Film converting plants move rolls of wrapped film from carts to machines and pallets by hand or with a strap on a crane. It takes two people, hurts backs and dents the film. They need a hand-guided lift manipulator that holds a roll by its core alone, so that one operator can carry it, turn it from lying to upright and set it down.

The roof can carry nothing extra. Each place has dry air at 6 bar and 24 V DC. The hall is dry and heated. Rolls come in batches of like weight. If the supply fails, the roll must stay up and gripped.

The maker is a steel fabrication and machining shop. Its grinder swings 350 mm, and its deburring tumbler takes pieces up to 300 mm long.

| Target | Value |
|---|---|
| Roll mass | 50 to 150 kg; at most 100 kg if longer than 0.95 m |
| Roll size | up to 1.5 m long, 500 mm across |
| Core bore | 76.2 mm, worn to 78 |
| Core height, roll lying | 0.7 to 1.8 m |
| Reach from the machine's centre to the grip | 2.6 m at all those heights |
| Upright rolls | up to 0.95 m long, one to a pallet 144 mm high |
| Floor space; clear height | 0.9 x 0.9 m; 4.5 m |
| Machine mass | 1,000 kg at most |
| Hand force, up or down | 100 N at most |
| Duty | 40 rolls a day, 100,000 in ten years |
| Safety | EN 14238; controls within reach at every height |
| Volume; works cost | 40 a year; 20,000 euros |

---

**A roll that hangs off the end of its own holder**

The roll may be held only in its core, so it sits on a cantilevered mandrel. With the jaws 640 mm from the tilt axis, 150 kg makes 1,471 N x 0.64 m = 942 N m. A rope hoist can't hold that level; its hook would swing until the roll hung under it. So I need a rigid arm, and with no help from the roof it stands on a floor column.

One slewing arm would reach only one radius at each height. I add an upright elbow and an upright swivel. The operator pushes these three axes by hand; they carry no weight along their motion and need no motors. Height comes from a parallelogram of two 1,200 mm arms, 320 apart, which keeps everything beyond it level. The elbow axis lies 360 beyond the arms and the swivel 1,000 beyond that. With everything in line, the jaws reach 1,200 + 360 + 1,000 + 605 = 3,165 mm; at the lower stop, 40 degrees down, it is 2,884.

**Making it weightless**

The head, forearm and elbow weigh about 295 kg by estimate. With the roll that is 445 kg x 9.81 x 1.2 m = 5.2 kN m about the upper pivot, and the arms bring it to about 5.5. A counterweight on a 1 m tail would need 560 kg, which breaks the mass limit, and would be wrong whenever the mandrel is empty. An electric lift would need a motor, reducer, load cell and controller to let the roll float. The plant has air, and a cylinder at regulated pressure floats by itself. The cost aim settles it: air throughout, with pneumatic logic and no electronic controller.

The cylinder pulls down a 280 mm tail. A 250 bore gives 28,270 N at 6 bar, so 7.9 kN m with the arm level. A 200 bore would give 5.1 and fail. I crank the tail up by 9.5 degrees, so that its lever is 280 mm with the arm level, 217 at the lower stop and 229 at the upper. The load's moment falls off in nearly the same way, and about 4.2 bar balances the roll over the whole stroke.

A lock valve in the cylinder's port shuts when the brakes are set or the hose bursts. The jaws can't open under a hanging roll: "release" first lowers it, and only when the cylinder's pressure shows that it has landed do they let go.

**Three joints that slewing bends back and forth**

With the roll at full reach the slew joint sees about 11 kN m, an estimate. Two taper roller bearings 30220 stand back to back with their middles 289 mm apart: 11 / 0.289 = 38 kN each, modest for a 100 mm bore. The spindle is 42CrMo4. Its weakest section, the undercut at the lower seat, is 99.2 across with a 50 bore and sees about 123 MPa. The elbow (30214) and swivel (30211) repeat the pattern, so the shop learns one joint.

The slew housing is turned in one with its flange. The ear for the lift cylinder is welded to it before the seats are ground, so it ends 172 mm from the axis and swings 345 in the 350 grinder.

Brakes only steady these joints. One floating caliper serves all seven places, which saves set-ups. A spring presses 1,350 N on two pads with friction 0.4. At a 142 mm radius that is 153 N m, so three calipers hold the slew with 460, about 145 N at the jaws. Two hold the elbow with 246.

**Tilt and grip**

The tilt needs about 1,010 N m, with the mandrel's own weight. Two 100 bore cylinders push 4,712 N each on a lever of 143 mm, which gives about 1,340. Bores of 80 would give 860. Their pistons meet the caps at level and plumb, so no separate stops are needed, and a lock valve in each port holds the roll if a tube pulls out.

For the grip, an 80 bore cylinder pulls two cones with a slope of 1 in 8. They lift three toothed jaws by 39 / 8 = 4.9 mm, from 72.8 to 82.5 across. With the 1.5 mm teeth sunk in, a new core takes 26 mm of the stroke and a worn one 33. With friction of 0.1 on greased cones, the cylinder's 2,820 N press the jaws outward with 2,820 / (0.125 + 0.1) = 12.5 kN. At 0.4 on the core that holds 5 kN, three times the roll.

The handles stand on posts whose nearest corners are 312 mm from the axis of an upright roll, so a 500 mm roll passes with 62 to spare. Each handle carries controls at three heights. As the head travels 1,460 mm, one set always lies between 0.6 and 1.75 m above the floor.

**Steel, and how 40 a year are made**

Castings would need patterns that 40 a year don't repay. I use laser-cut S355 plate and sawn tube, weld them, and machine the faces and bores afterwards, since welding pulls them. The arms are closed boxes, because a roll held out to the side twists them. Plates too long for the tumbler get a 0.4 mm chamfer where hands meet them. Spindles, housings, pins and bosses are turned. Cylinders, valves, rolling bearings and rotary unions are bought.

Slew and swivel turn endlessly, so air crosses them in rotary unions. The elbow swings 150 degrees each way, and there the hose simply drops through the hollow spindle. The bundle runs along the upper arm and inside the forearm.

The upright joints are built on the bench. The pedestal is bolted under the slew spindle, and gets its calipers, before the turret goes onto the column. A covered hand hole then lets the union's tube and lead be plugged in. Arms, lift cylinder, elbow, forearm and head follow. Grease nipples serve the upright joints, the cylinder's foot and the tilt pins.

**Check against the brief**

- Roll mass: met, 150 kg on lift and tilt. The grip's threefold margin rests on assumed friction and is to be tested. The landing sensor needs at least 40 kg.
- Roll size: met. A 1.5 m roll of 100 kg has its middle 864 mm out, 848 N m, less than the rated case.
- Core bore: met, with 6 mm of stroke left in a worn core.
- Core height: met, 617 to 2,077 mm. The handles reach 470 below the mandrel, which rules out lower rolls.
- Reach: met, 2,884 mm at the worst stop.
- Upright rolls: met. The plumb nose rises to 1,252 mm, against 1,094 for pallet and roll. Rolls over about 1.09 m can only be carried level. Tilting down is allowed only with the axis above 1,857 mm, so that the longest roll clears the floor; that costs the operator a lift each time.
- Floor and height: met, 800 mm square, and about 3.9 m at the hose loop with the arm up.
- Mass: to be tested on a scale. The design estimate is 760 kg; adding up the pieces gives about 870, still under the limit.
- Hand force: missed as it stands. I expect about 50 N of imbalance before friction. The load pressure is set once per batch, so a roll 5 kg off adds another 49 N, and friction breaks the limit. The load regulator needs a kilogram scale, to be set for each roll while the empty mandrel is low, since the dial sits 1 m above it; that leaves 50 N for friction and for the dial's own error, 11 N for each 0.01 bar, to be tested.
- Duty: missed by the sum, and to be tested. The weak spot is the weld between pedestal tube and foot, at about 117 MPa, reversed by each half-turn slew. I estimate 180,000 half turns with the rated roll at full reach. That is 90,000 cycles of 234 MPa; weld class 90 with a factor of 1.35 allows 187, and a crack would drop arm and roll. A thicker foot or tube wall, still to be worked out, must bring the 117 below 93.
- Supply failure: to be tested. Without pilot air a spring shuts the lift's lock, and a check valve traps the air in the grip cylinder; how slowly both leak down must be measured. A 24 V beacon warns of low air.
- Safety: the locks and the landing logic serve EN 14238; conformity is to be tested. Controls in reach: met. The turret's valve box, 1.95 m up, and the control box on the head are folded sheet, and their square corners could cut a head. So a rubber cap 12 mm thick covers each corner of both doors, held by a screw sunk below its face.
- Volume: no process needs dedicated tooling, but room for 40 a year isn't shown; the shop's hours per machine must be worked out.
- Cost: not costed. Those hours, the steel and the bought parts must be priced against the 20,000 euros. Air control, hand-pushed axes, one caliper and cut-and-welded plate serve it.

**Next**

The model that follows doesn't show these yet; 1 holds up its release.

1. Size the pedestal's joint for ten years of slewing.
2. Calibrate the load dial on the first machine.

design.py (build123d, millimetres) builds the pieces and their assembly, and ends with product, the parts list, where each made piece names the folder of its shop programs. Its other words: bodies: what moves as one, the first standing still; joins: how the copies of a body hold; joints: a tree, each at 0 in the pose drawn; stops: copies that meet at the end of a range; loops: pins that close a linkage; followers: pushed along until they touch; springs: their two ends; cables: drawn only; order: each copy with the way it comes from, and how far; show: about six seconds of the product at work; stands: false if it is held, hung or bolted down; mounted: what a wall, door or bench holds; carries: the load of its use; yearly: how many are made in a year; spec: the ratings, loads, sizes and flows of such a product; drives: what moves each axis; tools: tool points with their payload. Part 1 of 6:

FILE: design.py
"""Pneumatic column manipulator with a tilting core mandrel, for film rolls to 150 kg."""

from collections import namedtuple
from dataclasses import dataclass
from functools import cache
from math import atan2, cos, degrees, dist, hypot, radians, sin, sqrt, tan

from build123d import *


# ---------------------------------------------------------------- stock and standards
T1, T2, T3, T5, T6, T10, T13, T16, T19, T25 = 1.52, 1.9, 3.04, 4.76, 6.35, 9.53, 12.7, 15.88, 19.05, 25.4  # sheet and plate
PITCH = {5: 0.8, 6: 1, 8: 1.25, 10: 1.5, 12: 1.75, 16: 2, 20: 2.5}  # ISO coarse threads
CORE = {5: 4.2, 6: 5, 8: 6.8, 10: 8.5, 12: 10.2, 16: 14, 20: 17.5}  # tap drills
CLEAR = {5: 5.5, 6: 6.6, 8: 9, 10: 11, 12: 13.5, 16: 17.5, 20: 22}  # ISO 273 clearance holes
ACROSS_FLATS = {10: 16, 12: 18, 16: 24, 20: 30, 30: 36, 42: 65}
NUT_H = {10: 8.4, 16: 14.8, 20: 18}
G_ONE, G_ONE_PITCH, G_HALF, G_HALF_PITCH, G_EIGHTH, G_EIGHTH_PITCH = 33.25, 2.309, 20.96, 1.814, 9.73, 0.907  # ISO 228 G1, G1/2 and G1/8 air ports
LEAD = 1  # lead-in chamfer on seats, spigots and pins
EDGE_BREAK = 0.4  # chamfer round the cut plates that a hand meets and that are too long to be tumbled
DRESSED = 0.3  # the free ends of long thin sheets are broken by hand, when their welds are dressed
PLAY = 0.05  # off a pin or spigot that slides into its hole
TIGHT, CUP_TIGHT = 0.02, 0.05  # interference at a bearing's seat: m5 on a spindle, N7 in a boss; P7 round a cup
SLIDING = 0.03  # g6, under a cone that a nut sets
GROMMET_HOLE, GROMMET_WALL = 30, 3
WELD_PLAY = 0.8  # at each side of what turns between welded plates
GREASE_TAP = 8  # depth of the M6 thread for a grease nipple, DIN 71412

# ---------------------------------------------------------------- pose
SLEW, DROOP, FOLD, SWIVEL = -45, 30, -122, 163
ELBOW_SWING = 150  # to each side of straight
DROOP_LOW, DROOP_HIGH = 40, -35  # the arms on their lower and upper stop: the level mandrel runs from 617 to 2077 above the floor
DROOP_TILT = -23  # from here up, 1857 above the floor, the longest roll swings clear of it
LIFT_RANGE = [DROOP - DROOP_LOW, DROOP - DROOP_HIGH]

# ---------------------------------------------------------------- base, column and pedestal
BASE, ANCHOR_SQUARE, ANCHOR_H = 800, 680, 55  # the studs are bonded 170 into the floor; only what stands above it is drawn
JACK_GRID = (400, 640)  # M16 holes for the jacks that set the column plumb, to 0.1 deg, before grouting
COLUMN_D, COLUMN_WALL, COLUMN_TOP = 219, 10, 1650  # the gussets' tips work its wall in and out at every slew
COLUMN_H = COLUMN_TOP - 2 * T19
INLET_Z, SOCKET_Z, SOCKET_THREAD = 1500, 1420, 16  # air inlet and 24 V socket on the far side
HAND_HOLE, HAND_Z = 133.5, 1310  # under them, to plug in the slew union's tube and lead
HAND_D, HAND_WALL, HAND_L, HAND_PROUD, HAND_TAP = 133, 20, 60, 12, 12  # a thick ring, welded in all round, carries the column's moment past that hole
GUSSET_W, GUSSET_H, GUSSET_NOSE, GUSSET_SAG = 350, 430, 20, 45
FLANGE_D, FLANGE_BORE, FLANGE_PCD, FLANGE_BOLTS = 320, 190, 270, 12
DOWEL_D, DOWEL_L, DOWEL_TIGHT, DOWEL_LOOSE = 10, 30, 9.97, 10.1
FOOT_D, PEDESTAL_D, PEDESTAL_WALL, PEDESTAL_H = 304, 194, 12.5, 146  # the bolted foot bends the tube's wall at their weld, and slewing reverses that
FOOT_FLATS = 296  # between its bolts, for the vise in which it is faced
PEDESTAL_TURN = 180  # where its first brake ear points
HOSE_HOLE = 16
SLEW_Z = COLUMN_TOP + 2 * T19 + PEDESTAL_H

# ---------------------------------------------------------------- the three upright joints, inside
Taper = namedtuple("Taper", "name bore od t b cw roller count angle lean apex s grams")
B30220 = Taper("30220", 100, 180, 37, 34, 29, 18.8, 20, 15.996, 14.12, -259.299, 286.948, (1204, 2446))
B30214 = Taper("30214", 70, 125, 26.25, 24, 21, 12.9, 20, 15.996, 14.144, -179.922, 199.5, (412, 838))
B30211 = Taper("30211", 55, 100, 22.75, 21, 18, 10.6, 20, 14.931, 13.149, -154.252, 170.338, (231, 469))
Lock = namedtuple("Lock", "size d h slot slot_deep tab tab_deep t")  # DIN 981 nut and DIN 5406 tab washer
KM19, KM13, KM10 = Lock(19, 125, 17, 10, 4, 10, 3.5, 1.75), Lock(13, 85, 12, 7, 3, 8, 2.5, 1.5), Lock(10, 70, 11, 6, 2.5, 6, 2.5, 1.25)
SPINDLE_FLANGE_T, SPIGOT_H, RELIEF_W, TAB_ROOM = 20, 6, 4, 0.5
SPINDLE_RELIEF, RUN_OUT = 0.5, 15  # depth of the relief between the seats; the angle at which it and the undercut end
DISC_Z = SPINDLE_FLANGE_T + 4
DISC_TOP = DISC_Z + T6
DISC_SCREWS, DISC_RIM = 6, 16
AIRWAY, UNION_THREAD, UNION_PITCH, UNION_STUD = 28.5, 30, 1.5, 15
SLEW_BORE, SLEW_BORE_END = 50, 60  # the slew spindle is drilled out to this far under its top
SLEW_FILLET = 8  # between its flange and its collar, where slewing reverses the whole moment; it ends under the seal
UNION_D, UNION_ROTOR, UNION_FLANGE, UNION_FLANGE_T, UNION_LID_T, UNION_LID_HOLE = 56, 40, 84, 6, T6, 46
SLEW_UNION_H, SWIVEL_UNION_H = 90, 110
UNION_RACE, UNION_RACE_Z = 50, (10, 24)
UNION_GAP, UNION_PIN, UNION_SLOT = 5, (36, 0), 8  # a stator rides on its rotor alone, this far over the lid; one pin in an open slot of its flange keeps it from turning
TORQUE_PIN_D, TORQUE_PIN_L, TORQUE_PIN_STUD = 6, 16, 9.5  # shoulder screw, ISO 7379
DUST_RING_D, DUST_RING_T = 60, 7  # foam, squeezed into that gap
UNION_KEY, UNION_KEY_HOLE, UNION_PORT_R = 10, 14, 18  # the rotor is tightened from above, by a key through the stator


@dataclass(frozen=True)
class Upright:
    """A hollow spindle in two taper roller bearings, back to back. Heights count from the plate that carries the spindle."""

    bearing: Taper
    collar: float  # where the lip seal runs
    seal_w: float
    flange: float
    spigot: float
    pcd: float
    screw: int
    screws: int
    thread: float
    pitch: float
    nut: Lock
    undercut: tuple  # radius and depth, DIN 509 E, at the lower cone's shoulder
    od: float  # of the housing
    waist: float
    rim: tuple  # diameter and thickness of the housing's top flange
    top: float
    plate: float  # diameter of the carrying plate
    pad_r: float  # from the axis to the brake pads
    disc_bore: float
    brakes: tuple  # angles of its calipers on the carrying plate

    collar_top = property(lambda j: DISC_TOP + j.seal_w + 4)
    low = property(lambda j: j.collar_top + j.bearing.t)  # shoulder of the lower cup
    nut_z = property(lambda j: j.top - 6 - j.nut.h)
    tab_z = property(lambda j: j.nut_z - j.nut.t)
    high = property(lambda j: j.tab_z - j.bearing.t)  # shoulder of the upper cup
    tip = property(lambda j: j.top - 3)
    press_top = property(lambda j: j.collar_top + j.bearing.b)  # of the lower cone's seat
    slide_low = property(lambda j: j.tab_z - j.bearing.b - 2)  # of the upper cone's seat
    grease_z = property(lambda j: j.low + 25)
    disc_pcd = property(lambda j: (j.od + j.bearing.od) / 2)
    bolts = property(lambda j: circle(j.pcd, j.screws, 180 / j.screws))
    disc_bolts = property(lambda j: circle(j.disc_pcd, DISC_SCREWS, 15))


A1 = Upright(B30220, 120, 15, 180, 100, 140, 16, 8, 95, 2, KM19, (2.5, 0.4), 210, 165, (260, 22), 400, 210, 142, 160, (0, -45, -90))
A3 = Upright(B30214, 80, 12, 128, 70, 100, 12, 8, 65, 2, KM13, (2, 0.3), 160, 113, (200, 12), 256, 154, 114, 110, (90, 0))
A4 = Upright(B30211, 65, 10, 104, 55, 80, 10, 6, 50, 1.5, KM10, (2, 0.3), 135, 90, (180, 15), 185, 128, 101, 85, (0,))

# ---------------------------------------------------------------- floating brake, one size for all axes, inside
CALIPER_IN, CALIPER_OUT, CALIPER_HALF, CALIPER_H = 37, 44, 36, 51  # from the pad's centre
JAW_IN, THROAT, MOUTH_LOW = 18, 18, 18
PAD_D, PAD_T, PAD_GAP = 29, 6, 1.5
FLOAT, GUIDE_D, GUIDE_BORE, GUIDE_HOLE = 1, 10, 6.5, 10.5  # caliper and cylinder slide this far each way on four sleeves, so that both pads press
LIFT_FLOAT = 5  # the lift's caliper slides further: its sector, welded to an arm in a welded fork, may stand 4.5 off its place
GUIDE_L, LIFT_GUIDE_L = T19 + 2 * FLOAT, T19 + 2 * LIFT_FLOAT
MOUTH_HIGH = DISC_TOP + PAD_T - FLOAT
PLUNGER_BORE, PLUNGER_HOLE, PLUNGER_STUD, CALIPER_TAP = 30, 32, 14, 13
Compact = namedtuple("Compact", "side length grid thru rod tap deep wh")  # ISO 21287
BRAKE_CYLINDER, GRIP_CYLINDER = Compact(75.5, 70, 56.5, 6.8, 16, 10, 16, 8), Compact(95.5, 94, 72, 8.5, 20, 12, 20, 10)
COMPACT_PL = 8.2
TEE_RISE, TEE_REACH = 14, 22
BRAKE_FACE = -T19 - FLOAT
PLUNGER_H = DISC_Z - PAD_GAP - PAD_T - BRAKE_FACE - BRAKE_CYLINDER.wh
LIFT_PLUNGER_H = PLUNGER_H + LIFT_GUIDE_L - GUIDE_L

# ---------------------------------------------------------------- fork
FORK_Z = SLEW_Z + A1.top + T25  # top of its base plate
FORK_HALF, FORK_FOOT, FORK_R = 165, 130, 70  # half the gap; half an upright's width at foot and head
FORK_OUT = FORK_HALF + T19
FORK_HOLE, SLEW_LID_D, SLEW_LID_PCD = 184, 220, 204
UPPER_PIVOT, ARM_GAP = 830, 320  # above the base plate; between the arms
LOWER_PIVOT = UPPER_PIVOT - ARM_GAP
WEB_H, WEB_X, FORK_WAIST = 240, -122, 400
FORK_WAY, FORK_WAY_D = (-30, 215), 60  # hose way through the uprights
SLEW_PCD, SLEW_ROOT = 234, 1.5  # the housing's flange is turned in one with it, a chamfer at its root, and bolted under the fork
EAR_OUT, EAR_H, EAR_Z, EAR_BOLT_R, EAR_PITCH = 172, 240, -190, 143, 60  # short enough for the housing to swing in the grinder
LUG_X, LUG_DROP, LUG_R, LUG_ROOT = -420, 270, 62, -118  # the lift cylinder's foot, on two plates that are bolted to that ear
LUG_KNEE = (150, 38)  # from the foot pin, under the cylinder's cap
TANK_X, TANK_Y, TANK_D, TANK_H, TANK_LOW = -295, 280, 170, 480, -310
TANK_BRACKET_Z, TANK_BRACKET_L, TANK_BRACKET_H, TANK_GRID = 60, 205, 100, (50, 60)
POLE_D, POLE_STAND, POLE_FEET, POLE_Z = 25, 38, (420, 670), (380, 985)
BEACON_D, BEACON_BASE, BEACON_DOME = 130, 75, 115
DOME_THREAD, BEACON_STUD = 120, 15  # the dome screws onto the base, and the base onto the pole

# ---------------------------------------------------------------- parallelogram
ARM_L = 1200
TAIL, TAIL_CRANK = 280, 9.5  # cranked up by the cylinder's lean, so that one pressure balances the load over the whole stroke
ARM_H, UPPER_W, UPPER_WALL, LOWER_W, LOWER_WALL = 100, 150, 5, 80, 4
BOSS_HOLE, BOSS_BORE, FIT_UP = 102.5, 72, 0.3  # FIT_UP: room round a boss that is welded in
BOSS_D, SADDLE_D = BOSS_HOLE - FIT_UP, BOSS_HOLE - PLAY
PIN_D, PIVOT_OD, PIVOT_W, PIVOT_RACE, SPACER_D, SPACER_W = 40, 80, 28, 70, 50, 5  # spherical roller bearing BS2-2208
PIN_HEAD, PIN_TAP, PIN_PCD, PIN_PAST = 88, 20, 68, 3
PIVOT_HOLE, PIN_SHORT = 48, 1  # a sleeve slides in through each plate; a bolt in the pin's far end clamps sleeves, inner rings and tube to the cap
PIN_WASHER_T = T10  # under that bolt, it bridges the sleeve's bore
DISTANCE_D, DISTANCE_WALL, CENTRING_D, CENTRING_AT = 48.3, 4, 71, 15  # tube between the inner rings, and two rings that hold it on the axis
CHEEK_HUB, CHEEK_LAP, CHEEK_NOSE, CHEEK_TIP = 72, 260, 36, 44
SECTOR_R, SECTOR_HUB, SECTOR_PAST = 170, 64, 8
SECTOR_Y = FORK_HALF - LIFT_FLOAT + FLOAT - DISC_Z  # its outer face
CAM_RISE, CAM_RAMP, ROLLER_R, ROLLER_W, HEIGHT_SCREWS = 4, 8, 8, 14, (36, 72)  # a lobe on the sector's hub works the height valve

# ---------------------------------------------------------------- lift cylinder, ISO 15552, 250 x 400
LIFT_BORE, LIFT_STROKE, LIFT_SIDE, LIFT_GRID, LIFT_CAP, LIFT_BODY = 250, 400, 270, 220, 60, 600
LIFT_FOOT, LIFT_NOSE, LIFT_WH, LIFT_ROD, LIFT_THREAD, LIFT_AM = 70, 75, 105, 50, 42, 84
CLEVIS_GAP, CLEVIS_W, FOOT_PIN = 110, 200, 40  # rear clevis MP2
EYE_CE, EYE_W, EYE_R, ROD_NUT_H = 142, 49, 45, 16  # ISO 8139 rod eye
LIFT_FRONT = LIFT_FOOT + LIFT_BODY
STOP_OFFSET, STOP_ROD_L, STOP_WAY, CROSSHEAD_W = 166, 600, 22, 120  # travel stop rods, one at each side
CROSSHEAD_HOLE = LIFT_THREAD + 1
BUFFER_D, BUFFER_H = 50, 40  # hollow buffers round them; each pair takes the loaded arm's 58 J in 10 mm
LIFT_LOCK_W, LIFT_LOCK_H, LIFT_PILOT = 52, 72, (38, 0, 30)  # lock valve in the working port, at the rear
LIFT_TAP_Z, LOAD_SENSOR_D, LOAD_SENSOR_H, LOAD_PORTS = 24, 26, 48, (22, 38)  # in the lock's gauge port, on the cylinder's side of its seat
BUSH_BORE, BUSH_OD, BUSH_L, BUSH_FLANGE, BUSH_FLANGE_T, BUSH_BOSS = 45, 53, 45, 66, 4, 76
BUSH_TIGHT, END_PLAY = 0.08, 0.3
LUG_BOSS_L = CLEVIS_GAP - 2 * (BUSH_FLANGE_T + END_PLAY)
Circlip = namedtuple("Circlip", "t groove slot edge lug width")  # DIN 471
CIRCLIP = {20: Circlip(1.2, 19, 1.3, 3, 4, 2.6), 40: Circlip(1.75, 37.5, 1.85, 5, 6, 4.4)}

# ---------------------------------------------------------------- elbow head, heights from its upper pivot
ELBOW_OFFSET, ELBOW_HALF = 360, 88
ELBOW_OUT = ELBOW_HALF + T13
ELBOW_TOP, ELBOW_LOW, ELBOW_EAR = 38, -145, 58
ELBOW_REAR, ELBOW_NOSE, ELBOW_NEAR, ELBOW_FAR, CHEEK_FRONT = -295, 110, -105, 140, -55
CHEEK_KNEES = ((CHEEK_FRONT, -95), (-190, ELBOW_LOW), (ELBOW_EAR - ELBOW_OFFSET, -205))
ELBOW_WEB_X, ELBOW_WEB_H = (-288, -112), ELBOW_TOP - ELBOW_LOW - 2 * T13
DECK_FILLET = 15  # in the bottom deck's inside corners, beside the housing's seat, where no cheek backs them
SIDE_WEB_L, CARTRIDGE_PCD, ELBOW_LID_D, ELBOW_LID_PCD, LID_TAP = 150, 180, 160, 142, 14
BUMP_R, BUMP_Z, BUMP_D, BUMP_H, BUMP_STUD = 400, -252, 40, 32, 10  # the forearm's side meets a buffer on each cheek, this far out

# ---------------------------------------------------------------- forearm and swivel
FOREARM_L, FOREARM_H, FOREARM_W, FOREARM_WALL, FOREARM_NOSE = 1000, 150, 100, 5, 60
HUB_D, HUB_WALL, LOOP = 139.7, 8, 190  # LOOP: from each axis to the hose's hole
WRIST_D, WRIST_WALL, WRIST_H, WRIST_HOLE, WRIST_PCD = 101.6, 5, 35, 70, 160
WRIST_PAD = 120  # a flat seat for the tube, which is wider than the box's flat
WRIST_ANGLES = (50, 90, 130, 230, 270, 310)  # beside the forearm, where a driver reaches
NECK_D, NECK_WALL, NECK_H, NECK_HOSE_Z, CROWN_DRAIN = 114.3, 5, 115, 45, 24
NECK_FOOT_D, NECK_PCD, NECK_BOLTS, NECK_BRAKE = 180, 145, 8, 22.5

# ---------------------------------------------------------------- head, heights from the tilt axis
TILT_X, HEAD_HALF, LEG_IN = -35, 285, 100
BEAM_REAR, BEAM_FRONT, BEAM_LOW, EAVE, CROWN, CROWN_HALF = -155, 107, 770, 855, 940, 105
LEG_REAR, LEG_FRONT, LEG_LOW, LEG_WAIST, LEG_SHOULDER = -92, 22, 108, 410, 700  # the cradle passes 28 under the leg, more than a finger
OUTER_IN, INNER_OUT = HEAD_HALF - T13, LEG_IN + T6
BEAM_L = BEAM_FRONT - BEAM_REAR - 2 * T6
ROOF_SLOPE = degrees(atan2(CROWN - EAVE, HEAD_HALF - CROWN_HALF))
ROOF_W = hypot(CROWN - EAVE, HEAD_HALF - CROWN_HALF) - T3 * tan(radians(ROOF_SLOPE))
WINDOW, WINDOW_D = (15, 850), 70  # hose way through the inner plates
THROTTLE_Y, THROTTLE_Z, THROTTLE_HOLE = (-200, -60, 60, 200), 825, 12.5
COVER_REAR, COVER_FRONT, COVER_LOW, COVER_TOP, COVER_KNEE, COVER_BROW = -335, -60, 10, 740, 430, -235
COVER_NOTCH, COVER_OPEN, COVER_LIP, COVER_BEND = LEG_LOW, 100, 70, 6
COVER_SCREWS = [(-76, z) for z in (130, 420, 560, 690)]
COVER_W = HEAD_HALF - LEG_IN
SIGHT, SIGHT_D = (-25, 435), 30  # a plugged hole beside the tilt cylinder's lower elbow
POST, POST_WALL, POST_X, POST_LOW, STAY = 50, 4, -280, -470, (15, 95)
POST_SCREW_Z, NUT_PLATE = (38, 72), (30, 70)  # a tapped plate, welded inside each post
HANDLE_D, HANDLE_WALL, HANDLE_R, HANDLE_X, HANDLE_TOP, HANDLE_LOW = 26.9, 2, 60, -520, 812, -450
CROSS_D, CROSS_Z, CROSS_NOTCH = 20, 30, 27
HANDLE_Y = OUTER_IN - POST / 2
TAB_W, TAB_H, TAB_GRID, HANDLE_TAB_T = 50, 76, 54, T5
RAIL_BOSS_D, RAIL_BOSS_HOLE, RAIL_BOSS_L = 12, 12.2, 34
RAIL_X, RAIL_W, BUTTON_Z, BUTTON_BOX, BUTTON_GRID = -425, 30, (720, 210, -330), (60, 100, 50), 60

# ---------------------------------------------------------------- tilt drive, inside
CRANK_R, CRANK_ANGLE, CRANK_TIP, CRANK_ROOT, CRANK_BUSH = 212, 40, 21, 38, 23  # the pistons meet their caps with the mandrel level and plumb
CRADLE_BOX, CRADLE_WALL, CRANK_PLATE, REAR_PAD, DRAW_HOLE = 120, 6, 136, 96, 25
TOP_PIN, TILT_PIN_D, TOP_HEAD, TOP_PCD, TOP_BOSS_D = (-70, 815), 20, 62, 45, 32
LEG_Y, CYLINDER_Y = (INNER_OUT + OUTER_IN) / 2, 171  # the crank pin passes the handle's post at 26, more than a finger
CRADLE_HALF = CYLINDER_Y - T19 / 2
TRUNNION_L = OUTER_IN - WELD_PLAY - BUSH_FLANGE_T - CRADLE_HALF - T19
TILT_HEAD, TILT_HEAD_T, TILT_PCD, TILT_PIN_L = 90, 10, 70, 62
GREASE_WAY, GREASE_AT, GREASE_DEEP = 3, -38, 52  # from the pin's middle out to its bush
TILT_BORE, TILT_STROKE, TILT_SIDE, TILT_BODY, TILT_CAP, TILT_GRID = 100, 300, 112, 438, 48, 89  # ISO 15552
TILT_COLLAR, TILT_NOSE, TILT_ROD, TILT_WH, TILT_AM = 55, 38, 25, 51, 40
TILT_LOCK_D, TILT_LOCK_H, TILT_PILOT = 26, 34, (20, 0, 28)  # a lock valve in each port
MOUNT_L, MOUNT_T, MOUNT_W = 41, 16, 60  # rear eye MP4
FORK_END_L, FORK_END_SLOT, FORK_END_W, JAM_NUT = 120, 80, 40, 10  # DIN 71752, long slot; backing it off trims the mandrel level under load

# ---------------------------------------------------------------- mandrel, for 3 inch cores of 76.2
MANDREL_D, MANDREL_BORE, MANDREL_FLANGE, MANDREL_FLANGE_T, MANDREL_PCD, MANDREL_SPIGOT = 74, 46, 160, 20, 120, 60
SOCKET_DEEP, STOP_PAD_T, STOP_PAD_BORE, STOP_PAD_HOLE = 10, 15, 86, 20
FLANGE_X = CRADLE_BOX / 2 + T19
SHANK_X = FLANGE_X + MANDREL_FLANGE_T - SOCKET_DEEP
SHANK_L, BODY_L, BODY_THREAD, BODY_STUD, NOSE_L, NOSE_TAPER, NOSE_TIP = 446, 210, 60, 35, 80, 20, 50
JAW_AT, JAW_L, JAW_FOOT, JAW_TOP, JAW_BRIDGE, TOOTH, TOOTH_H, GULLET_R = BODY_L / 2, 150, 36, 36.4, 24, 6, 1.5, 2.5
TONGUE_L, TONGUE_LOW, TONGUE_TOP, SLEEVE_BORE, SLEEVE_L = 14, 19.5, 28, 68, 29.7
JAW_T, JAW_ALL, JAW_PLAY = 12.2, JAW_L + 2 * TONGUE_L, 0.1  # ground flanks; the round ends of its tongues thrust on those of the slot
SLOT_W, SLOT_L = JAW_T + 2 * JAW_PLAY, JAW_ALL - JAW_T  # between the ends' centres
FLUSH_AT, FLUSH_ANGLE, FLUSH_L = 52, 60, 8  # a sunk nipple over each cone, for MoS2 grease: the jaws then press with 12 kN
SPRING_D, SPRING_WIRE, SPRING_COILS, SPRING_FREE, SPRING_FITTED, SPRING_POCKET = 8, 0.7, 6, 16.5, 12, 8.5  # 4.7 to 9.8 N and 600 MPa at most, for millions of grips
SPRING_AT, SPRING_SEAT = (JAW_L + TONGUE_L) / 2, sqrt(SLEEVE_BORE ** 2 - SPRING_D ** 2) / 2 - SPRING_FITTED
TOMMY_D, TOMMY_Z, TOMMY_WAY, TOMMY_X = 8, -55, 16, 12  # TOMMY_X: the drawbar's hole, from the tilt axis
CONE_RAMP, CONE_LAND, CONE_HEEL, CONE_SMALL, CONE_BORE, TAPER = 84, 3, 6, 24, 10.5, 1 / 8  # CONE_HEEL: how far up its ramp a foot begins, with the grip shut
CONE_L = JAW_L - JAW_FOOT
CONE_NECK = CONE_L - CONE_RAMP - CONE_LAND
GRIP_STROKE = 39  # the jaws go from 72.8 to 82.5 across: their teeth are seated after 26 in a core of 76.2, and after 33 in a worn one of 78
DRAWBAR_D, DRAWBAR_TAP, DRAWBAR_STUD, CONE_TAP, CONE_SCREW = 20, 20, 35, 20, 240
SET_SCREW_AT = 18  # from the mouth of each M60 thread
JAW_X = SHANK_X + SHANK_L + JAW_AT
CONE_X = JAW_X - JAW_L / 2 - CONE_HEEL - CONE_NECK
GRIP_FACE = -CRADLE_BOX / 2 - T19
DRAWBAR_X = GRIP_FACE + GRIP_CYLINDER.wh + GRIP_STROKE
DRAWBAR_L = CONE_X - DRAWBAR_X
SENSOR, SENSOR_Z = (14, 16, 30), -76  # on the grip cylinder; it passes air but for the last 2 of the stroke, which the piston reaches only without a core

# ---------------------------------------------------------------- boxes and what they hold, inside
Cabinet = namedtuple("Cabinet", "w h d lid top bottom")  # lid: the door's depth; top, bottom: (x, depth) of the hose holes in those walls
VALVE_BOX = Cabinet(280, 430, 150, 75, ((-85, 45), (0, 45), (85, 45), (43, 95)), ((0, 30), (85, 30)))
CONTROL_BOX = Cabinet(210, 215, 150, 55, ((0, 100),), ((-65, 50), (0, 50), (65, 50)))
DOOR_LAP, DOOR_GAP, DOOR_SCREW_EDGE, DOOR_SCREW_INSET, DOOR_HOLE, PILOT = 22, 0.2, 9, 45, 4.6, 3.3
CORNER_L, CORNER_T, CORNER_ROUND, CORNER_SCREW, CORNER_SEAT = 30, 12, 8, 15, 4  # rubber caps on the doors' corners, which stand at head height; CORNER_SEAT: rubber under the sunk screw's head
VALVE_BOX_AT, VALVE_BOX_GRID, VALVE_BOX_HOLES_Y = (-30, -95), (140, 60), 155
CONTROL_BOX_Z, CONTROL_BOX_GRID, CONTROL_BOX_HOLES_Y = 968, (90, 36), -68
Valve = namedtuple("Valve", "w h d dome reach at")  # block, round bonnet (a sub-base has logic elements there), place on the back wall
VALVES = {
    "Filter regulator": Valve(60, 70, 70, 56, 95, (0, 10)),
    "Check valve": Valve(36, 56, 36, 24, 10, (0, -110)),
    "Relay": Valve(66, 66, 60, 62, 45, (85, 10)),
    "Pressure switch": Valve(36, 50, 36, 30, 45, (46, -130)),
    "Selector": Valve(64, 132, 36, None, 26, (-85, 18)),
    "Empty regulator": Valve(50, 50, 50, 46, 60, (-85, -110)),
    "Bleed valve": Valve(30, 50, 36, 22, 12, (110, -110)),
    "Tilt valve": Valve(40, 70, 36, 22, 12, (-65, 25)),
    "Manifold": Valve(64, 132, 66, None, 26, (0, 12)),
    "Grip valve": Valve(40, 70, 36, 30, 24, (65, 25)),
}
PORT_D, PORT_L, PORT_Z, MANIFOLD_PORT_Z, VALVE_SCREW_AT = 22, 12, 18, 52, 30
LOGIC = {  # what is plugged into the two sub-bases; the first of each takes two places
    "Manifold": {"two-hand module": 1, "memory": 2, "AND": 5, "OR": 3, "NOT": 1, "YES": 1, "threshold valve": 1},
    "Selector": {"3/2 brake valve": 1, "memory": 1, "AND": 2, "OR": 2, "NOT": 3, "YES": 1, "threshold valve": 1, "timer": 1, "shuttle": 1, "one-way restrictor": 1},
}
ELEMENT, ELEMENT_PITCH, ELEMENT_ROW = (15, 24), (17, 26), 3
SOCKET_RISE = CONTROL_BOX.top[0][1] - T1 - MANIFOLD_PORT_Z
GAUGE_AT, GAUGE_HOLE, GAUGE_PCD, DIAL_AT, DIAL_HOLE, STOP_AT, STOP_HOLE = (-45, 35), 63, 78, (48, 35), 30, (0, -55), 22
CLIP_AT, HOSE_D, SUPPLY_D, LIFT_HOSE, NIPPLE_H, LOCK_H = (380, 630, 880), 18, 16, 22, 18, 45
FORK_CLIP = (-20, 700)  # on the far upright; from here the hose loops over the upper pivot
NECK_HOSE, NECK_CLIP_Y, CLIP_REACH, CLIP_WALL = 16, 92, 20, 2.5  # a clip on the control box's back holds the neck's hose over 25 off the swivel's disc
NECK_CLIP_AT = (CLIP_REACH, NECK_CLIP_Y)

UP, DOWN = (Align.CENTER, Align.CENTER, Align.MIN), (Align.CENTER, Align.CENTER, Align.MAX)
CUT = Mode.SUBTRACT


# ================================================================ patterns and sketches
def polar(r, angle):
    return r * cos(radians(angle)), r * sin(radians(angle))


def rotated(points, angle):
    return [polar(hypot(x, y), angle + degrees(atan2(y, x))) for x, y in points]


def circle(pcd, count, start=0.0):
    return [polar(pcd / 2, start + 360 * k / count) for k in range(count)]


def grid(dx, dy, at=(0, 0)):
    return [(at[0] + i * dx / 2, at[1] + j * dy / 2) for i in (-1, 1) for j in (-1, 1)]


def shifted(points, x, y):
    return [(u + x, v + y) for u, v in points]


ANCHORS = [(i * ANCHOR_SQUARE / 2, j * ANCHOR_SQUARE / 2) for i in (-1, 0, 1) for j in (-1, 0, 1) if i or j]
FLANGE_HOLES, FLANGE_DOWELS = circle(FLANGE_PCD, FLANGE_BOLTS, 15), circle(FLANGE_PCD, 2)
BRAKE_HOLES, GRIP_HOLES = grid(BRAKE_CYLINDER.grid, BRAKE_CYLINDER.grid), grid(GRIP_CYLINDER.grid, GRIP_CYLINDER.grid)
PIN_HOLES, TILT_HOLES = circle(PIN_PCD, 3, 90), circle(TILT_PCD, 4, 45)
SLEW_LID_HOLES, ELBOW_LID_HOLES, CARTRIDGE_HOLES = circle(SLEW_LID_PCD, 4, 45), circle(ELBOW_LID_PCD, 4), circle(CARTRIDGE_PCD, 8, 22.5)
WRIST_HOLES, NECK_HOLES, MANDREL_HOLES = [polar(WRIST_PCD / 2, a) for a in WRIST_ANGLES], circle(NECK_PCD, NECK_BOLTS, 22.5), circle(MANDREL_PCD, 6)
POLE_HOLES = [(x, z) for z in POLE_FEET for x in (-POLE_D, POLE_D)]
TANK_HOLES, TAB_HOLES = grid(*TANK_GRID), [(0, -TAB_GRID / 2), (0, TAB_GRID / 2)]
VALVE_BOX_HOLES, CONTROL_BOX_HOLES = grid(*VALVE_BOX_GRID, (0, VALVE_BOX_HOLES_Y)), grid(*CONTROL_BOX_GRID, (0, CONTROL_BOX_HOLES_Y))
POST_HOLES = [(POST_X, z) for z in POST_SCREW_Z]
GAUGE_HOLES, TOP_HOLES = circle(GAUGE_PCD, 3, 90), circle(TOP_PCD, 3, 90)
SLEW_HOLES, SLEW_DOWELS = circle(SLEW_PCD, 8, 22.5), circle(SLEW_PCD, 2, 90)
EAR_HOLES = [(-EAR_BOLT_R, EAR_Z + (k - 1.5) * EAR_PITCH) for k in range(4)]
LUG_HOLES = shifted(EAR_HOLES, -LUG_X, LUG_DROP)
HEIGHT_Y, HEIGHT_Z = SECTOR_Y - T6 / 2, LOWER_PIVOT + SECTOR_HUB + ROLLER_R  # the height valve's roller
HEIGHT_HOLES = [(0, HEIGHT_Z + z) for z in HEIGHT_SCREWS]
HAND_SCREWS = circle(HAND_D - HAND_WALL, 4, 45)
CRANK_PIN, TAIL_PIN = polar(CRANK_R, 180 + CRANK_ANGLE), polar(TAIL, 180 - TAIL_CRANK)


def valve_holes(name):
    v = VALVES[name]
    return [(v.at[0], v.at[1] + k * min(v.h / 3, VALVE_SCREW_AT)) for k in (-1, 1)]


def half_section(*corners):
    """The half section of a round piece through corners (diameter, z); a third number chamfers that corner."""
    points = []
    for k, (d, z, *size) in enumerate(corners):
        here = Vector(d / 2, z)
        others = [Vector(c[0] / 2, c[1]) for c in (corners[k - 1], corners[(k + 1) % len(corners)])]
        points += [here + (other - here).normalized() * size[0] for other in others] if size else [here]
    with BuildSketch(Plane.XZ) as section:
        with BuildLine():
            Polyline(*points, close=True)
        make_face()
    return section.sketch


def outline(*corners):
    """A flat outline through corners (x, y); a third number rounds that corner."""
    with BuildSketch() as flat:
        with BuildLine():
            Polyline(*[c[:2] for c in corners], close=True)
        make_face()
        for x, y, *radius in corners:
            if radius:
                fillet(flat.vertices().sort_by_distance((x, y, 0))[0], radius[0])
    return flat.faces()[0] if flat.faces()[0].normal_at().Z > 0 else -flat.faces()[0]


def holes(points, d):
    """Through holes along z in the part that is being built."""
    with Locations(*points):
        Hole(d / 2)


def break_edges(plate, underside=True):
    """Chamfers the outline of the flat plate that is being built."""
    lower, upper = plate.faces().filter_by(Plane.XY).sort_by(Axis.Z)
    chamfer([edge for face in ((upper, lower) if underside else (upper,)) for edge in face.outer_wire().edges()], EDGE_BREAK)


def tapped(places, d, depth):
    """Blind threads below each place, drilled three pitches deeper."""
    with Locations(*places):
        Cylinder(d / 2, depth, align=DOWN, mode=CUT)
        Cylinder(CORE[d] / 2, depth + 3 * PITCH[d], align=DOWN, mode=CUT)


def facing(point, way):
    return Location(Plane(point, z_dir=way))


def radial(d, angle, z):
    """On a round of diameter d, with z pointing outward."""
    return facing((*polar(d / 2, angle), z), (*polar(1, angle), 0))


def grease_hole(place, depth):
    """A nipple's thread below this place, drilled on to that depth."""
    with Locations(place):
        Cylinder(3, GREASE_TAP, align=DOWN, mode=CUT)
        Cylinder(CORE[6] / 2, depth, align=DOWN, mode=CUT)


def disc_plate(d, t, *drilled):
    """A round plate; drilled: (points, diameter) for each set of holes."""
    with BuildPart() as plate:
        Cylinder(d / 2, t, align=UP)
        for points, size in drilled:
            holes(points, size)
    return plate.part


def flat_plate(w, h, t, *drilled, corner=0):
    with BuildPart() as plate:
        with BuildSketch():
            RectangleRounded(w, h, corner) if corner else Rectangle(w, h)
        extrude(amount=t)
        for points, size in drilled:
            holes(points, size)
    return plate.part


def pipe(d, wall, length, *ports):
    """Round tube along z; ports: (height, diameter) of holes in the wall on the -x side."""
    with BuildPart() as tube:
        with BuildSketch():
            Circle(d / 2)
            Circle(d / 2 - wall, mode=CUT)
        extrude(amount=length)
        for z, size in ports:
            with Locations(facing((-d / 2, 0, z), (-1, 0, 0))):
                Cylinder(size / 2, d / 2, align=DOWN, mode=CUT)
    return tube.part


def box_section(w, h, wall, plane=Plane.YZ):
    with BuildSketch(plane) as section:
        RectangleRounded(w, h, 2 * wall)
        RectangleRounded(w - 2 * wall, h - 2 * wall, wall, mode=CUT)
    return section.sketch


def sleeve(bore, od, length, edge=0.5):
    with BuildPart() as ring:
        revolve(half_section((bore, 0, edge), (od, 0, edge), (od, length, edge), (bore, length, edge)), Axis.Z)
    return ring.part


CENTRE = [(0, 0)]


# ================================================================ base, column and pedestal
def make_base_plate():
    with BuildPart() as plate:
        add(flat_plate(BASE, BASE, T19, (ANCHORS, CLEAR[20]), (grid(*JACK_GRID), 16), (CENTRE, FLANGE_BORE), corner=10))
        break_edges(plate, underside=False)
    return plate.part


def make_column():
    return pipe(COLUMN_D, COLUMN_WALL, COLUMN_H, (INLET_Z, G_HALF), (SOCKET_Z, SOCKET_THREAD), (HAND_Z, HAND_HOLE - 2 * PLAY))


def make_hand_frame():
    with BuildPart() as frame:
        add(pipe(HAND_D, HAND_WALL, HAND_L))
        tapped([(x, y, HAND_L) for x, y in HAND_SCREWS], 6, HAND_TAP)
    return frame.part


def make_hand_cover():
    return disc_plate(HAND_D, T2, (HAND_SCREWS, CLEAR[6]))


def make_gusset():
    with BuildPart() as gusset:
        with BuildSketch():
            with BuildLine():
                Polyline((GUSSET_NOSE, GUSSET_H), (0, GUSSET_H), (0, GUSSET_NOSE), (GUSSET_NOSE, 0), (GUSSET_W, 0), (GUSSET_W, GUSSET_NOSE))
                SagittaArc((GUSSET_W, GUSSET_NOSE), (GUSSET_NOSE, GUSSET_H), GUSSET_SAG)
            make_face()
        extrude(amount=T10)
        break_edges(gusset)
    return gusset.part


def make_column_flange():
    with BuildPart() as flange:
        add(disc_plate(FLANGE_D, T19, (CENTRE, FLANGE_BORE), (FLANGE_HOLES, 16), (FLANGE_DOWELS, DOWEL_TIGHT)))
        break_edges(flange)
    return flange.part


def guide_holes(j):
    return [p for angle in j.brakes for p in rotated(shifted(BRAKE_HOLES, j.pad_r, 0), angle)]


def driver_ways(j, angle):
    """Under the two inner screws of each brake, on a carrying plate that is turned by this angle."""
    return rotated([p for p in guide_holes(j) if hypot(*p) < j.pad_r], angle)


def make_pedestal_foot():
    with BuildPart() as foot:
        add(disc_plate(FOOT_D, T19, (CENTRE, PEDESTAL_D - 2 * PEDESTAL_WALL), (FLANGE_HOLES, CLEAR[16]), (FLANGE_DOWELS, DOWEL_LOOSE), (driver_ways(A1, PEDESTAL_TURN), CLEAR[10])))
        Box(2 * FOOT_D, FOOT_FLATS, T19, align=UP, mode=Mode.INTERSECT)
        break_edges(foot)
    return foot.part


def make_pedestal_tube():
    return pipe(PEDESTAL_D, PEDESTAL_WALL, PEDESTAL_H, (PEDESTAL_H / 2, HOSE_HOLE))


# ================================================================ upright joints
def carrier(j):
    """The plate that a spindle is screwed to, with an ear for each caliper."""
    with BuildPart() as plate:
        with BuildSketch():
            Circle(j.plate / 2)
            with Locations(*[Rot(0, 0, angle) for angle in j.brakes]):
                RectangleRounded(j.pad_r + CALIPER_OUT, 2 * CALIPER_HALF, 4, align=(Align.MIN, Align.CENTER))
        extrude(amount=T19)
        holes(CENTRE, j.spigot)
        holes(j.bolts, CLEAR[j.screw])
        holes([polar(j.pad_r, angle) for angle in j.brakes], PLUNGER_HOLE)
        holes(guide_holes(j), GUIDE_HOLE)
    return plate.part


def run_out(depth):
    return depth / tan(radians(RUN_OUT))


def spindle_section(j, inside):
    """The lower cone is pressed on. The upper one slides, so that the nut can ease it too; between the seats the shaft is relieved."""
    press, slide, waist = j.bearing.bore + TIGHT, j.bearing.bore - SLIDING, j.bearing.bore - 2 * SPINDLE_RELIEF
    (radius, deep), neck, root = j.undercut, j.tab_z - 3, j.thread - 1.5 * j.pitch
    return half_section(
        (j.spigot - PLAY, -SPIGOT_H, LEAD), (j.spigot - PLAY, 0), (j.flange, 0, 0.5), (j.flange, SPINDLE_FLANGE_T, 0.5),
        (j.collar, SPINDLE_FLANGE_T), (j.collar, j.collar_top, 1.5),
        (press - 2 * deep, j.collar_top), (press - 2 * deep, j.collar_top + 2 * radius - run_out(deep)), (press, j.collar_top + 2 * radius),
        (press, j.press_top), (waist, j.press_top + run_out(SPINDLE_RELIEF)), (waist, j.slide_low - run_out(SPINDLE_RELIEF)), (slide, j.slide_low), (slide, neck, LEAD),
        (root, neck), (root, neck + RELIEF_W), (j.thread, neck + RELIEF_W), (j.thread, j.tip, 1.5), *inside)


def spindle(j, inside, root=0):
    with BuildPart() as shaft:
        revolve(spindle_section(j, inside), Axis.Z)
        for z, radius in ((j.collar_top, j.undercut[0]), (SPINDLE_FLANGE_T, root)):
            if radius:
                shoulder = shaft.edges().filter_by(GeomType.CIRCLE).filter_by_position(Axis.Z, z - 0.1, z + 0.1)
                fillet(shoulder.sort_by(SortBy.RADIUS)[0], radius)
        with Locations(*j.bolts):
            Cylinder(j.screw / 2, SPINDLE_FLANGE_T + root, align=UP, mode=CUT)
        with BuildSketch(Plane.YZ.offset(j.thread / 2 - j.nut.tab_deep - TAB_ROOM)):  # keyway for the tab washer
            with Locations((0, j.tip)):
                SlotCenterToCenter(2 * (j.tip - j.tab_z), j.nut.tab, rotation=90)
        extrude(amount=j.bearing.bore, mode=CUT)
    return shaft.part


def union_seat(j):
    return (UNION_THREAD, j.tip), (UNION_THREAD, j.tip - UNION_STUD - 3), (AIRWAY, j.tip - UNION_STUD - 3)


def make_slew_spindle():
    return spindle(A1, (*union_seat(A1), (AIRWAY, A1.tip - SLEW_BORE_END), (SLEW_BORE, A1.tip - SLEW_BORE_END), (SLEW_BORE, -SPIGOT_H)), root=SLEW_FILLET)


def make_elbow_spindle():
    return spindle(A3, ((AIRWAY, A3.tip), (AIRWAY, -SPIGOT_H)))


def make_swivel_spindle():
    return spindle(A4, (*union_seat(A4), (AIRWAY, -SPIGOT_H)))


def housing(j, od, *drilled, root=0):
    """The bearing housing, on its lower face; the lower seat also takes the lip seal. A nipple fills the room between the bearings."""
    seat, top, low, high = j.bearing.od - CUP_TIGHT, j.top - DISC_TOP, j.low - DISC_TOP, j.high - DISC_TOP
    under = top - j.rim[1]
    outside = [(od, 0, LEAD), (od, under, root) if root else (od, under), (j.rim[0], under, 0.5), (j.rim[0], top, 0.5)]
    with BuildPart() as shell:
        revolve(half_section(*outside, (seat, top, LEAD), (seat, high), (j.waist, high), (j.waist, low), (seat, low), (seat, 0, LEAD)), Axis.Z)
        tapped([facing((x, y, 0), (0, 0, -1)) for x, y in j.disc_bolts], 6, 12)
        grease_hole(radial(od, 0, j.grease_z - DISC_TOP), od / 2)
        for points, size in drilled:
            with Locations(*[(x, y, top) for x, y in points]):
                Cylinder(size / 2, j.rim[1], align=DOWN, mode=CUT)
        if j is A3:
            tapped([(x, y, top) for x, y in ELBOW_LID_HOLES], 6, LID_TAP)
    return shell.part


def make_slew_housing():
    return housing(A1, A1.od, (SLEW_HOLES, CLEAR[12]), (SLEW_DOWELS, DOWEL_TIGHT), root=SLEW_ROOT)


def make_slew_ear():
    """About the slew axis, at the height of the fork's base."""
    with BuildPart() as ear:
        low, high = EAR_Z - EAR_H / 2, EAR_Z + EAR_H / 2
        extrude(outline((-A1.od / 2, low), (-A1.od / 2, high), (-EAR_OUT, high, 10), (-EAR_OUT, low, 10)), amount=T25)
        holes(EAR_HOLES, CLEAR[16])
    return ear.part


def make_elbow_housing():
    return housing(A3, A3.od - 2 * PLAY, (CARTRIDGE_HOLES, CLEAR[10]))


def make_swivel_housing():
    return housing(A4, A4.od, (WRIST_HOLES, 10))


def brake_disc(j):
    with BuildPart() as disc:
        Cylinder(j.pad_r + DISC_RIM, T6, align=UP)
        holes(CENTRE, j.disc_bore)
        with Locations(*[facing((x, y, 0), (0, 0, -1)) for x, y in j.disc_bolts]):
            CounterSinkHole(CLEAR[6] / 2, 2.24 * 3, counter_sink_angle=90)
    return disc.part


def make_slew_disc():
    with BuildPart() as disc:
        add(brake_disc(A1))
        break_edges(disc)
    return disc.part


def make_elbow_disc():
    return brake_disc(A3)


def make_swivel_disc():
    return brake_disc(A4)


def make_pedestal_top():
    return carrier(A1)


def make_hub_plate():
    return carrier(A3)


def make_neck_plate():
    return carrier(A4)


def make_slew_lid():
    return disc_plate(SLEW_LID_D, UNION_LID_T, (CENTRE, UNION_LID_HOLE), (SLEW_LID_HOLES, CLEAR[6]), ([UNION_PIN], 5))


def make_elbow_lid():
    return disc_plate(ELBOW_LID_D, T5, (CENTRE, GROMMET_HOLE), (ELBOW_LID_HOLES, CLEAR[6]))


def make_swivel_lid():
    return disc_plate(A4.rim[0], UNION_LID_T, (CENTRE, UNION_LID_HOLE), (WRIST_HOLES, CLEAR[10]), ([UNION_PIN], 5))


# ================================================================ brake caliper
def make_caliper():
    with BuildPart() as body:
        with BuildSketch(Plane.XZ):
            Polygon((-CALIPER_IN, 0), (CALIPER_OUT, 0), (CALIPER_OUT, CALIPER_H), (-JAW_IN, CALIPER_H), (-JAW_IN, MOUTH_HIGH),
                    (THROAT, MOUTH_HIGH), (THROAT, MOUTH_LOW), (-CALIPER_IN, MOUTH_LOW), align=None)
        extrude(amount=CALIPER_HALF, both=True)
        Cylinder(PLUNGER_BORE / 2, MOUTH_LOW, align=UP, mode=CUT)
        tapped([facing((x, y, 0), (0, 0, -1)) for x, y in BRAKE_HOLES], 6, CALIPER_TAP)
    return body.part


def plunger(length):
    with BuildPart() as ram:
        revolve(half_section((0, -PLUNGER_STUD), (10, -PLUNGER_STUD, 1), (10, -RELIEF_W), (7.8, -RELIEF_W), (7.8, 0),
                             (PLUNGER_BORE - 0.1, 0, 0.5), (PLUNGER_BORE - 0.1, length, 0.5), (0, length)), Axis.Z)
    return ram.part


def make_plunger():
    return plunger(PLUNGER_H)


def make_lift_plunger():
    return plunger(LIFT_PLUNGER_H)


def guide_sleeve(length):
    with BuildPart() as guide:
        revolve(half_section((GUIDE_BORE, 0), (GUIDE_D, 0, 0.3), (GUIDE_D, length, 0.3), (GUIDE_BORE, length)), Axis.Z)
    return guide.part


def make_guide_sleeve():
    return guide_sleeve(GUIDE_L)


def make_lift_sleeve():
    return guide_sleeve(LIFT_GUIDE_L)


# ================================================================ fork
def make_fork_base():
    with BuildPart() as plate:
        add(flat_plate(2 * FORK_FOOT, 2 * FORK_OUT, T25, (CENTRE, FORK_HOLE), (SLEW_LID_HOLES, 6), (SLEW_HOLES, 12), (SLEW_DOWELS, DOWEL_LOOSE)))
        break_edges(plate)
    return plate.part

def upright(*drilled):
    with BuildPart() as plate:
        with BuildSketch():
            Polygon((-FORK_FOOT, 0), (FORK_FOOT, 0), (FORK_FOOT, WEB_H / 2), (FORK_R, FORK_WAIST), (FORK_R, UPPER_PIVOT),
                    (-FORK_R, UPPER_PIVOT), (-FORK_R, FORK_WAIST), (-FORK_FOOT, WEB_H), align=None)
            with Locations((0, UPPER_PIVOT)):
                Circle(FORK_R)
        extrude(amount=T19)
        break_edges(plate)
        holes([(0, UPPER_PIVOT), (0, LOWER_PIVOT)], PIVOT_HOLE)
        holes([FORK_WAY], FORK_WAY_D)
        for points, size in drilled:
            holes(points, size)
    return plate.part


def make_near_upright():
    return upright((shifted(PIN_HOLES, 0, UPPER_PIVOT) + shifted(PIN_HOLES, 0, LOWER_PIVOT), 8), (POLE_HOLES, 6))


def make_far_upright():
    pad = LOWER_PIVOT - SECTOR_R
    return upright(([(0, pad)], PLUNGER_HOLE), (shifted(BRAKE_HOLES, 0, pad), GUIDE_HOLE), (shifted(VALVE_BOX_HOLES, *VALVE_BOX_AT), 8),
                   (HEIGHT_HOLES, CLEAR[5]), ([FORK_CLIP], 5))


def make_fork_web():
    return flat_plate(2 * FORK_HALF, WEB_H, T6)


def make_cylinder_lug():
    """About the cylinder's foot pin; one lies on each side of the housing's ear."""
    root, edge, low, high = LUG_ROOT - LUG_X, -EAR_OUT - LUG_X, EAR_Z - EAR_H / 2 + LUG_DROP, EAR_Z + EAR_H / 2 + LUG_DROP
    with BuildPart() as lug:
        with BuildSketch():
            add(outline((0, -LUG_R), (root, low, 10), (root, high, 10), (edge, high, 10), (*LUG_KNEE, 20), (0, LUG_KNEE[1])))
            Circle(LUG_R)
        extrude(amount=T13)
        break_edges(lug)
        holes(CENTRE, BUSH_BOSS + FIT_UP)
        holes(LUG_HOLES, CLEAR[16])
    return lug.part


def bush_boss(length):
    with BuildPart() as boss:
        revolve(half_section((BUSH_OD, 0, LEAD), (BUSH_BOSS, 0, 0.5), (BUSH_BOSS, length, 0.5), (BUSH_OD, length, LEAD)), Axis.Z)
    return boss.part


def make_lug_boss():
    """Grease enters between its two bushes."""
    with BuildPart() as boss:
        add(bush_boss(LUG_BOSS_L))
        grease_hole(radial(BUSH_BOSS, 180, LUG_BOSS_L / 2), BUSH_BOSS / 2)
    return boss.part


def flanged_bush(pin):
    """Its flange lies on z = 0. The bore is turned over size, since pressing in closes it."""
    od, bore = BUSH_OD + BUSH_TIGHT, pin + PLAY
    with BuildPart() as bush:
        revolve(half_section((bore, -BUSH_L, 0.5), (od, -BUSH_L, LEAD), (od, 0), (BUSH_FLANGE, 0), (BUSH_FLANGE, BUSH_FLANGE_T, 0.5), (bore, BUSH_FLANGE_T, LEAD)), Axis.Z)
    return bush.part


def make_bush():
    return flanged_bush(BUSH_BORE)


def make_foot_bush():
    return flanged_bush(FOOT_PIN)


def make_tank_bracket():
    return flat_plate(TANK_BRACKET_L, TANK_BRACKET_H, T10, (shifted(TANK_HOLES, TANK_X + FORK_FOOT + TANK_BRACKET_L / 2, 0), CLEAR[8]))


# ================================================================ parallelogram
def arm_end(wall):
    """From a pivot to where the box is sawn: its top and bottom walls just meet the boss."""
    return sqrt((SADDLE_D / 2) ** 2 - (ARM_H / 2 - wall) ** 2)


def arm(width, wall, clips=()):
    with BuildPart() as box:
        extrude(box_section(width, ARM_H, wall, Plane.YZ.offset(arm_end(wall))), amount=ARM_L - 2 * arm_end(wall))
        with BuildSketch(Plane.XZ):
            with Locations((0, 0), (ARM_L, 0)):
                Circle(SADDLE_D / 2)
        extrude(amount=width, both=True, mode=CUT)
        for x in clips:
            with Locations(facing((x, width / 2, 0), (0, 1, 0))):
                Cylinder(2.5, wall, align=DOWN, mode=CUT)
    return box.part


def make_upper_arm():
    return arm(UPPER_W, UPPER_WALL, CLIP_AT)


def make_lower_arm():
    return arm(LOWER_W, LOWER_WALL)


def pivot_boss(gap):
    half, seat = gap - SPACER_W, PIVOT_OD - TIGHT
    shoulder = half - PIVOT_W
    with BuildPart() as boss:
        revolve(half_section((BOSS_D, -half, LEAD), (BOSS_D, half, LEAD), (seat, half, LEAD), (seat, shoulder), (BOSS_BORE, shoulder),
                             (BOSS_BORE, -shoulder), (seat, -shoulder), (seat, -half, LEAD)), Axis.Z)
    return boss.part


def make_rear_boss():
    return pivot_boss(FORK_HALF)


def make_front_boss():
    return pivot_boss(ELBOW_HALF)


def make_tail_cheek():
    under, over = shifted(circle(2 * CHEEK_TIP, 2, -90 - TAIL_CRANK), *TAIL_PIN)
    with BuildPart() as cheek:
        with BuildSketch():
            Polygon(under, (0, -CHEEK_HUB), (CHEEK_LAP, -CHEEK_NOSE), (CHEEK_LAP, CHEEK_NOSE), (0, CHEEK_HUB), over, align=None)
            with Locations(TAIL_PIN):
                Circle(CHEEK_TIP)
        extrude(amount=T13)
        break_edges(cheek)
        holes(CENTRE, BOSS_HOLE)
        holes([TAIL_PIN], PIN_D)
        holes(shifted(PIN_HOLES, *TAIL_PIN), 8)
    return cheek.part


def make_brake_sector():
    """The caliper stands under the pivot, the height valve over it."""
    rim, start, end = SECTOR_R + DISC_RIM, DROOP_HIGH - 90 - SECTOR_PAST, DROOP_LOW - 90 + SECTOR_PAST
    lobe, rise, fall = SECTOR_HUB + CAM_RISE, DROOP_HIGH + 90 - SECTOR_PAST, DROOP_TILT + 90
    with BuildPart() as sector:
        with BuildSketch():
            with BuildLine():
                Polyline(polar(rim, start), (0, 0), polar(rim, end))
                CenterArc((0, 0), rim, start, end - start)
            make_face()
            with BuildLine():
                Polyline(polar(lobe, rise), polar(SECTOR_HUB, rise - CAM_RAMP), (0, 0), polar(SECTOR_HUB, fall + CAM_RAMP), polar(lobe, fall))
                CenterArc((0, 0), lobe, rise, fall - rise)
            make_face()
            Circle(SECTOR_HUB)
        extrude(amount=T6)
        holes(CENTRE, BOSS_HOLE)
    return sector.part


def capped_pin(d, length, screw, both_ends=False):
    """It hangs from its cap at z = 0, on one screw."""
    with BuildPart() as pin:
        revolve(half_section((0, -length), (d - PLAY, -length, 2 * LEAD), (d - PLAY, 0, 0.5), (0, 0)), Axis.Z)
        tapped([(0, 0, 0), *[facing((0, 0, -length), (0, 0, -1))] * both_ends], screw, PIN_TAP)
    return pin.part


def make_pin_cap():
    return disc_plate(PIN_HEAD, T10, (PIN_HOLES, CLEAR[8]), (CENTRE, CLEAR[12]))


def make_fork_pin():
    return capped_pin(PIN_D, 2 * FORK_OUT - PIN_SHORT, 12, both_ends=True)


def make_elbow_pin():
    return capped_pin(PIN_D, 2 * ELBOW_OUT - PIN_SHORT, 12, both_ends=True)


def make_fork_sleeve():
    return sleeve(PIN_D, PIVOT_HOLE - PLAY, T19 + SPACER_W)


def make_elbow_sleeve():
    return sleeve(PIN_D, PIVOT_HOLE - PLAY, T13 + SPACER_W)


def make_pin_washer():
    """Smaller than the plate's hole: it follows its sleeve, whatever the weldment's width."""
    return disc_plate(PIVOT_HOLE - 1, PIN_WASHER_T, (CENTRE, CLEAR[12]))


def make_centring_ring():
    return disc_plate(CENTRING_D, T3, (CENTRE, DISTANCE_D + FIT_UP))


def distance_tube(gap):
    return pipe(DISTANCE_D, DISTANCE_WALL, 2 * (gap - SPACER_W - PIVOT_W))


def make_rear_distance_tube():
    return distance_tube(FORK_HALF)


def make_front_distance_tube():
    return distance_tube(ELBOW_HALF)


def make_tail_pin():
    return capped_pin(PIN_D, UPPER_W + 2 * T13 + PIN_PAST, 12)


def make_tail_spacer():
    return sleeve(PIN_D + 0.5, SPACER_D, (UPPER_W - EYE_W) / 2 - WELD_PLAY)


def make_crosshead():
    end, tip = STOP_OFFSET + 22, 22
    with BuildPart() as bar:
        extrude(outline((-end, -tip, 8), (0, -CROSSHEAD_W / 2), (end, -tip, 8), (end, tip, 8), (0, CROSSHEAD_W / 2), (-end, tip, 8)), amount=T25)
        break_edges(bar)
        holes(CENTRE, CROSSHEAD_HOLE)
        holes([(-STOP_OFFSET, 0), (STOP_OFFSET, 0)], CLEAR[16] + 0.5)
    return bar.part
